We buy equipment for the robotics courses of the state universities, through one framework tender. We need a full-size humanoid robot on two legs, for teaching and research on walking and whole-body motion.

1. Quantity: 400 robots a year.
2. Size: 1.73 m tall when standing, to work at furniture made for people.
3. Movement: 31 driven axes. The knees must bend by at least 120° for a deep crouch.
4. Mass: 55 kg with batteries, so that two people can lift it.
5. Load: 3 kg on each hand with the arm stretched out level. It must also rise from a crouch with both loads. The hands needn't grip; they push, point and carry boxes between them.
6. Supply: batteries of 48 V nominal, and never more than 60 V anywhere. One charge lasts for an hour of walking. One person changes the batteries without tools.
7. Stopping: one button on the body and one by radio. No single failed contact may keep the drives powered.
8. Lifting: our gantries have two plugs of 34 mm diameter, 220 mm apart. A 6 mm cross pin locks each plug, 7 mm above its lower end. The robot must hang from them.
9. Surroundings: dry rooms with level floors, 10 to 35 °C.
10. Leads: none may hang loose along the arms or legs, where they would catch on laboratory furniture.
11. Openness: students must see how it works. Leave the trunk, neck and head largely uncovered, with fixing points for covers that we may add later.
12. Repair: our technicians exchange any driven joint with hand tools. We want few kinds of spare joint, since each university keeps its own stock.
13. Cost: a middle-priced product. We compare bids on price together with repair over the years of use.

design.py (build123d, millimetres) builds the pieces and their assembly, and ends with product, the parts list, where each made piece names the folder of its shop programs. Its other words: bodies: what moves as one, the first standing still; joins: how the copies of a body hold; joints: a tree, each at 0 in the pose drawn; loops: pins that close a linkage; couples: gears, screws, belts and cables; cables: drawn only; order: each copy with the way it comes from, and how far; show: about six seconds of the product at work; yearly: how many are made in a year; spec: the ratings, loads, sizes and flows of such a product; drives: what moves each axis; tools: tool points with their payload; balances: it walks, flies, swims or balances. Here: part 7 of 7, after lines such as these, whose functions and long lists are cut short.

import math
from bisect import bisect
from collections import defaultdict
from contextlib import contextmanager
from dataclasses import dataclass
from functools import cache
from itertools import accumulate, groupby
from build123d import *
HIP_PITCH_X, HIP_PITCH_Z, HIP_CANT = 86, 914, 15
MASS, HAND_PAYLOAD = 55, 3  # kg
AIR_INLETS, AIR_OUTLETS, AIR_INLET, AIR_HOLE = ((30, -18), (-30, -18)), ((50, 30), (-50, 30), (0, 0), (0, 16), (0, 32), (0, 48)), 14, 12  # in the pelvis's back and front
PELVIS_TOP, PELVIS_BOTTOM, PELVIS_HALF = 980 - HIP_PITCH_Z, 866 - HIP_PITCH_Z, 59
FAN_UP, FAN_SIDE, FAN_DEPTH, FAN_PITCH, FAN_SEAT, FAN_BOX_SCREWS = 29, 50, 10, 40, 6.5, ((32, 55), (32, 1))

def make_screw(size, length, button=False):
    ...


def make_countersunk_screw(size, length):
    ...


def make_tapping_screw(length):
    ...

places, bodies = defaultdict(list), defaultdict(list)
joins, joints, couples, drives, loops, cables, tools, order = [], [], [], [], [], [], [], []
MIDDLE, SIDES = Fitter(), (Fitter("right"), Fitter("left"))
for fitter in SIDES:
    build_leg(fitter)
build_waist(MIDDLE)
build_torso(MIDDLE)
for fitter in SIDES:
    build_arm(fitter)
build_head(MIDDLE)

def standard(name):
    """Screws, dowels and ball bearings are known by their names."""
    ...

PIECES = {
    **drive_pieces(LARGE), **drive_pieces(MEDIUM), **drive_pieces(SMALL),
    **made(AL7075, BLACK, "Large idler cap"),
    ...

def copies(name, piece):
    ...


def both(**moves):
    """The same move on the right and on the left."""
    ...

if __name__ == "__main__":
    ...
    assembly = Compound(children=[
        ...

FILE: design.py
        *copies("Cap screw M6x16", make_screw(6, 16)),  # Cap screw M6x16
        *copies("Cap screw M6x20", make_screw(6, 20)),  # Cap screw M6x20
        *copies("Countersunk screw M3x6", make_countersunk_screw(3, 6)),  # Countersunk screw M3x6
        *copies("Countersunk screw M5x10", make_countersunk_screw(5, 10)),  # Countersunk screw M5x10
        *copies("Countersunk screw M3x10", make_countersunk_screw(3, 10)),  # Countersunk screw M3x10
        *copies("Tapping screw 2.9x9.5", make_tapping_screw(9.5)),  # Tapping screw 2.9x9.5
        *copies("Tapping screw 2.9x16", make_tapping_screw(16)),  # Tapping screw 2.9x16
        *copies("Tapping screw 2.9x19", make_tapping_screw(19)),  # Tapping screw 2.9x19
    ])

product = {
    "name": "Full-size humanoid robot",
    "yearly": 400,
    "pieces": {name: PIECES.get(name) or standard(name) for name in places},
    "bodies": dict(bodies),
    # Machine screws are of class 12.9 (button and countersunk heads 10.9), and all go in with medium thread locker.
    # "glue" is retaining compound in the drives, and elsewhere adhesive or foam tape.
    "joins": joins,
    # Ranges are the controller's. Ankle and waist reach each range alone; near the ends of pitch the cranks leave less roll.
    "joints": joints,
    "loops": loops,
    "couples": couples,
    "drives": drives,
    "tools": tools,
    "balances": True,
    # Supply: two packs of 48 V, 40 A (75 A peak) each, by 2 x 4 mm2 ETFE from the bay sockets to the power board, where they are joined.
    #   Each pack's management board guards it and switches it on from the key in its face. It takes current back only while it isn't full and the other pack is within 1 V. The packs are charged outside the robot.
    # Drive rail, 48 V, 80 A, 150 A peak: through two relays in series on the power board. Each coil has its own loop, through one contact of the stop button and one of the wireless receiver.
    #   A relay holds itself on, and after a stop closes again only when the motion computer arms it. Both coils also pass a watchdog, which drops them 0.1 s after the computer's pulses end.
    #   Start: the computer reads both loops and the voltage behind each relay. Voltage behind the first shows that one welded. It then feeds 10 ohm round the first: voltage behind the second shows that one welded.
    #     Either bars the start. Else it closes the second relay without load, charges the drives through the 10 ohm, and closes the first.
    #   Braking current that the packs refuse, or that comes after a stop, goes to the brake resistor, which a chopper on the drive rail switches on at 56.5 V (26 A).
    #     It has a 10 A fuse, the computer reads the chopper's switch, and the resistor's thermostat lies in the feed of both stop loops.
    #     At 58 V, and when its supply goes, each driver board shorts its motor's phases through its lower switches, whose gates a capacitor on the board keeps charged.
    #   Each leg: its own 40 A fuse and 2 x 4 mm2 ETFE with CAN, 60 A peak. Hip pitch, hip roll, then the leg connector, which feeds the knee and, through a 15 A fuse and 2 x 1.5 mm2, hip yaw; from the knee 2 x 2.5 mm2 to the ankle drives.
    #     Walking takes about 8 A a leg and a fast squat 35 A; the controller keeps a leg under 60 A, so no two large drives give peak torque at full speed together.
    #   Trunk cable: both legs' leads, the waist yaw drive's (2 x 1.5 mm2, 15 A fuse), and 12 V for inertial unit and fan, in one bundle of 10.5 through the waist's bores of 12 and 13. The socket in the left shin has only the CAN pair.
    #   Arm cable (2 x 1.5 mm2 ETFE and CAN, 15 A fuse): shoulder pitch, roll, arm yaw, elbow, forearm roll, then the two wrist actuators. One such cable and fuse for each waist crank's drive.
    #   Neck outlet (5 A fuse): the neck yaw actuator, and through the head cable and the head board the neck pitch actuator.
    #   Each driver board feeds its motor's three phases (36, 17 and 10 A rms at the peak) and reads its thermistor and two encoder rings. No joint has a brake: at a stop the robot sinks down.
    #   A drive has one plug, at its cap's notch. The lead through its cable tube is soldered to its board; it is threaded on with bare crimp contacts, which then click into the next plug.
    #   Each CAN bus has 120 ohm at both ends: in the motion computer, and in the lower ankle drive or the waist yaw drive (a solder jumper), or in the wrist roll or neck pitch actuator (its switch).
    # Logic rails, 2 x 12 V, 5 A, from the power board's converters, stay on at a stop.
    #   One feeds the motion computer, stop loops, chopper, head board, inertial unit and fan; the other the vision computer, light bar and stop receiver.
    # Head board, 5 V, 3 A: display, hub, and an amplifier for the two speakers. The hub gives the display its video and the depth camera its USB. The head cable carries both supplies and the data behind the neck.
    # Each cable is a bundle of loose, fine-stranded cores of 3 mm at most, which bend and twist one by one; the CAN plugs beside the arms' and waist's power plugs have no lead of their own
    "cables": cables,
    "order": order,
    "show": [
        {"move": both(hip_pitch=55, knee=75, ankle_pitch=28, hip_roll=10, hip_yaw=-8, shoulder_pitch=55, elbow=-15, forearm_roll=20) | {"waist pitch": 20, "neck pitch": -20}, "seconds": 1.5},
        {"move": both(hip_pitch=0, knee=0, ankle_pitch=0, hip_roll=0, hip_yaw=0, shoulder_pitch=45, elbow=30, arm_yaw=15, wrist_pitch=-20, wrist_roll=15) | {"waist pitch": 0, "neck pitch": 0}, "seconds": 1.3},
        {"move": both(shoulder_pitch=80, elbow=-5, shoulder_roll=8) | {"waist yaw": 50, "neck yaw": 30}, "seconds": 1.2},
        {"move": both(arm_yaw=0, wrist_pitch=0, wrist_roll=0, forearm_roll=0, ankle_roll=4) | {"waist yaw": -10, "waist roll": 6, "neck yaw": -25, "left hip pitch": 45, "left knee": 65, "left ankle pitch": 10,
                  "left shoulder pitch": 0, "right shoulder pitch": 160, "right shoulder roll": 30, "right elbow": 10}, "seconds": 1.4},
        {"move": both(hip_pitch=0, knee=0, ankle_pitch=0, ankle_roll=0, shoulder_pitch=0, shoulder_roll=0, elbow=0) | {"waist yaw": 0, "waist roll": 0, "neck yaw": 0}, "seconds": 1.2},
    ],
    "spec": {"size": [None, None, 1730], "grams": 1000 * MASS, "volts": 48,
             "flows": [{"of": "air", "bar": 0, "in": [0, -PELVIS_HALF - 10, HIP_PITCH_Z + FAN_UP], "out": [0, PELVIS_HALF - 2, HIP_PITCH_Z + AIR_OUTLETS[3][1]], "bore": AIR_HOLE - 2}]},
}
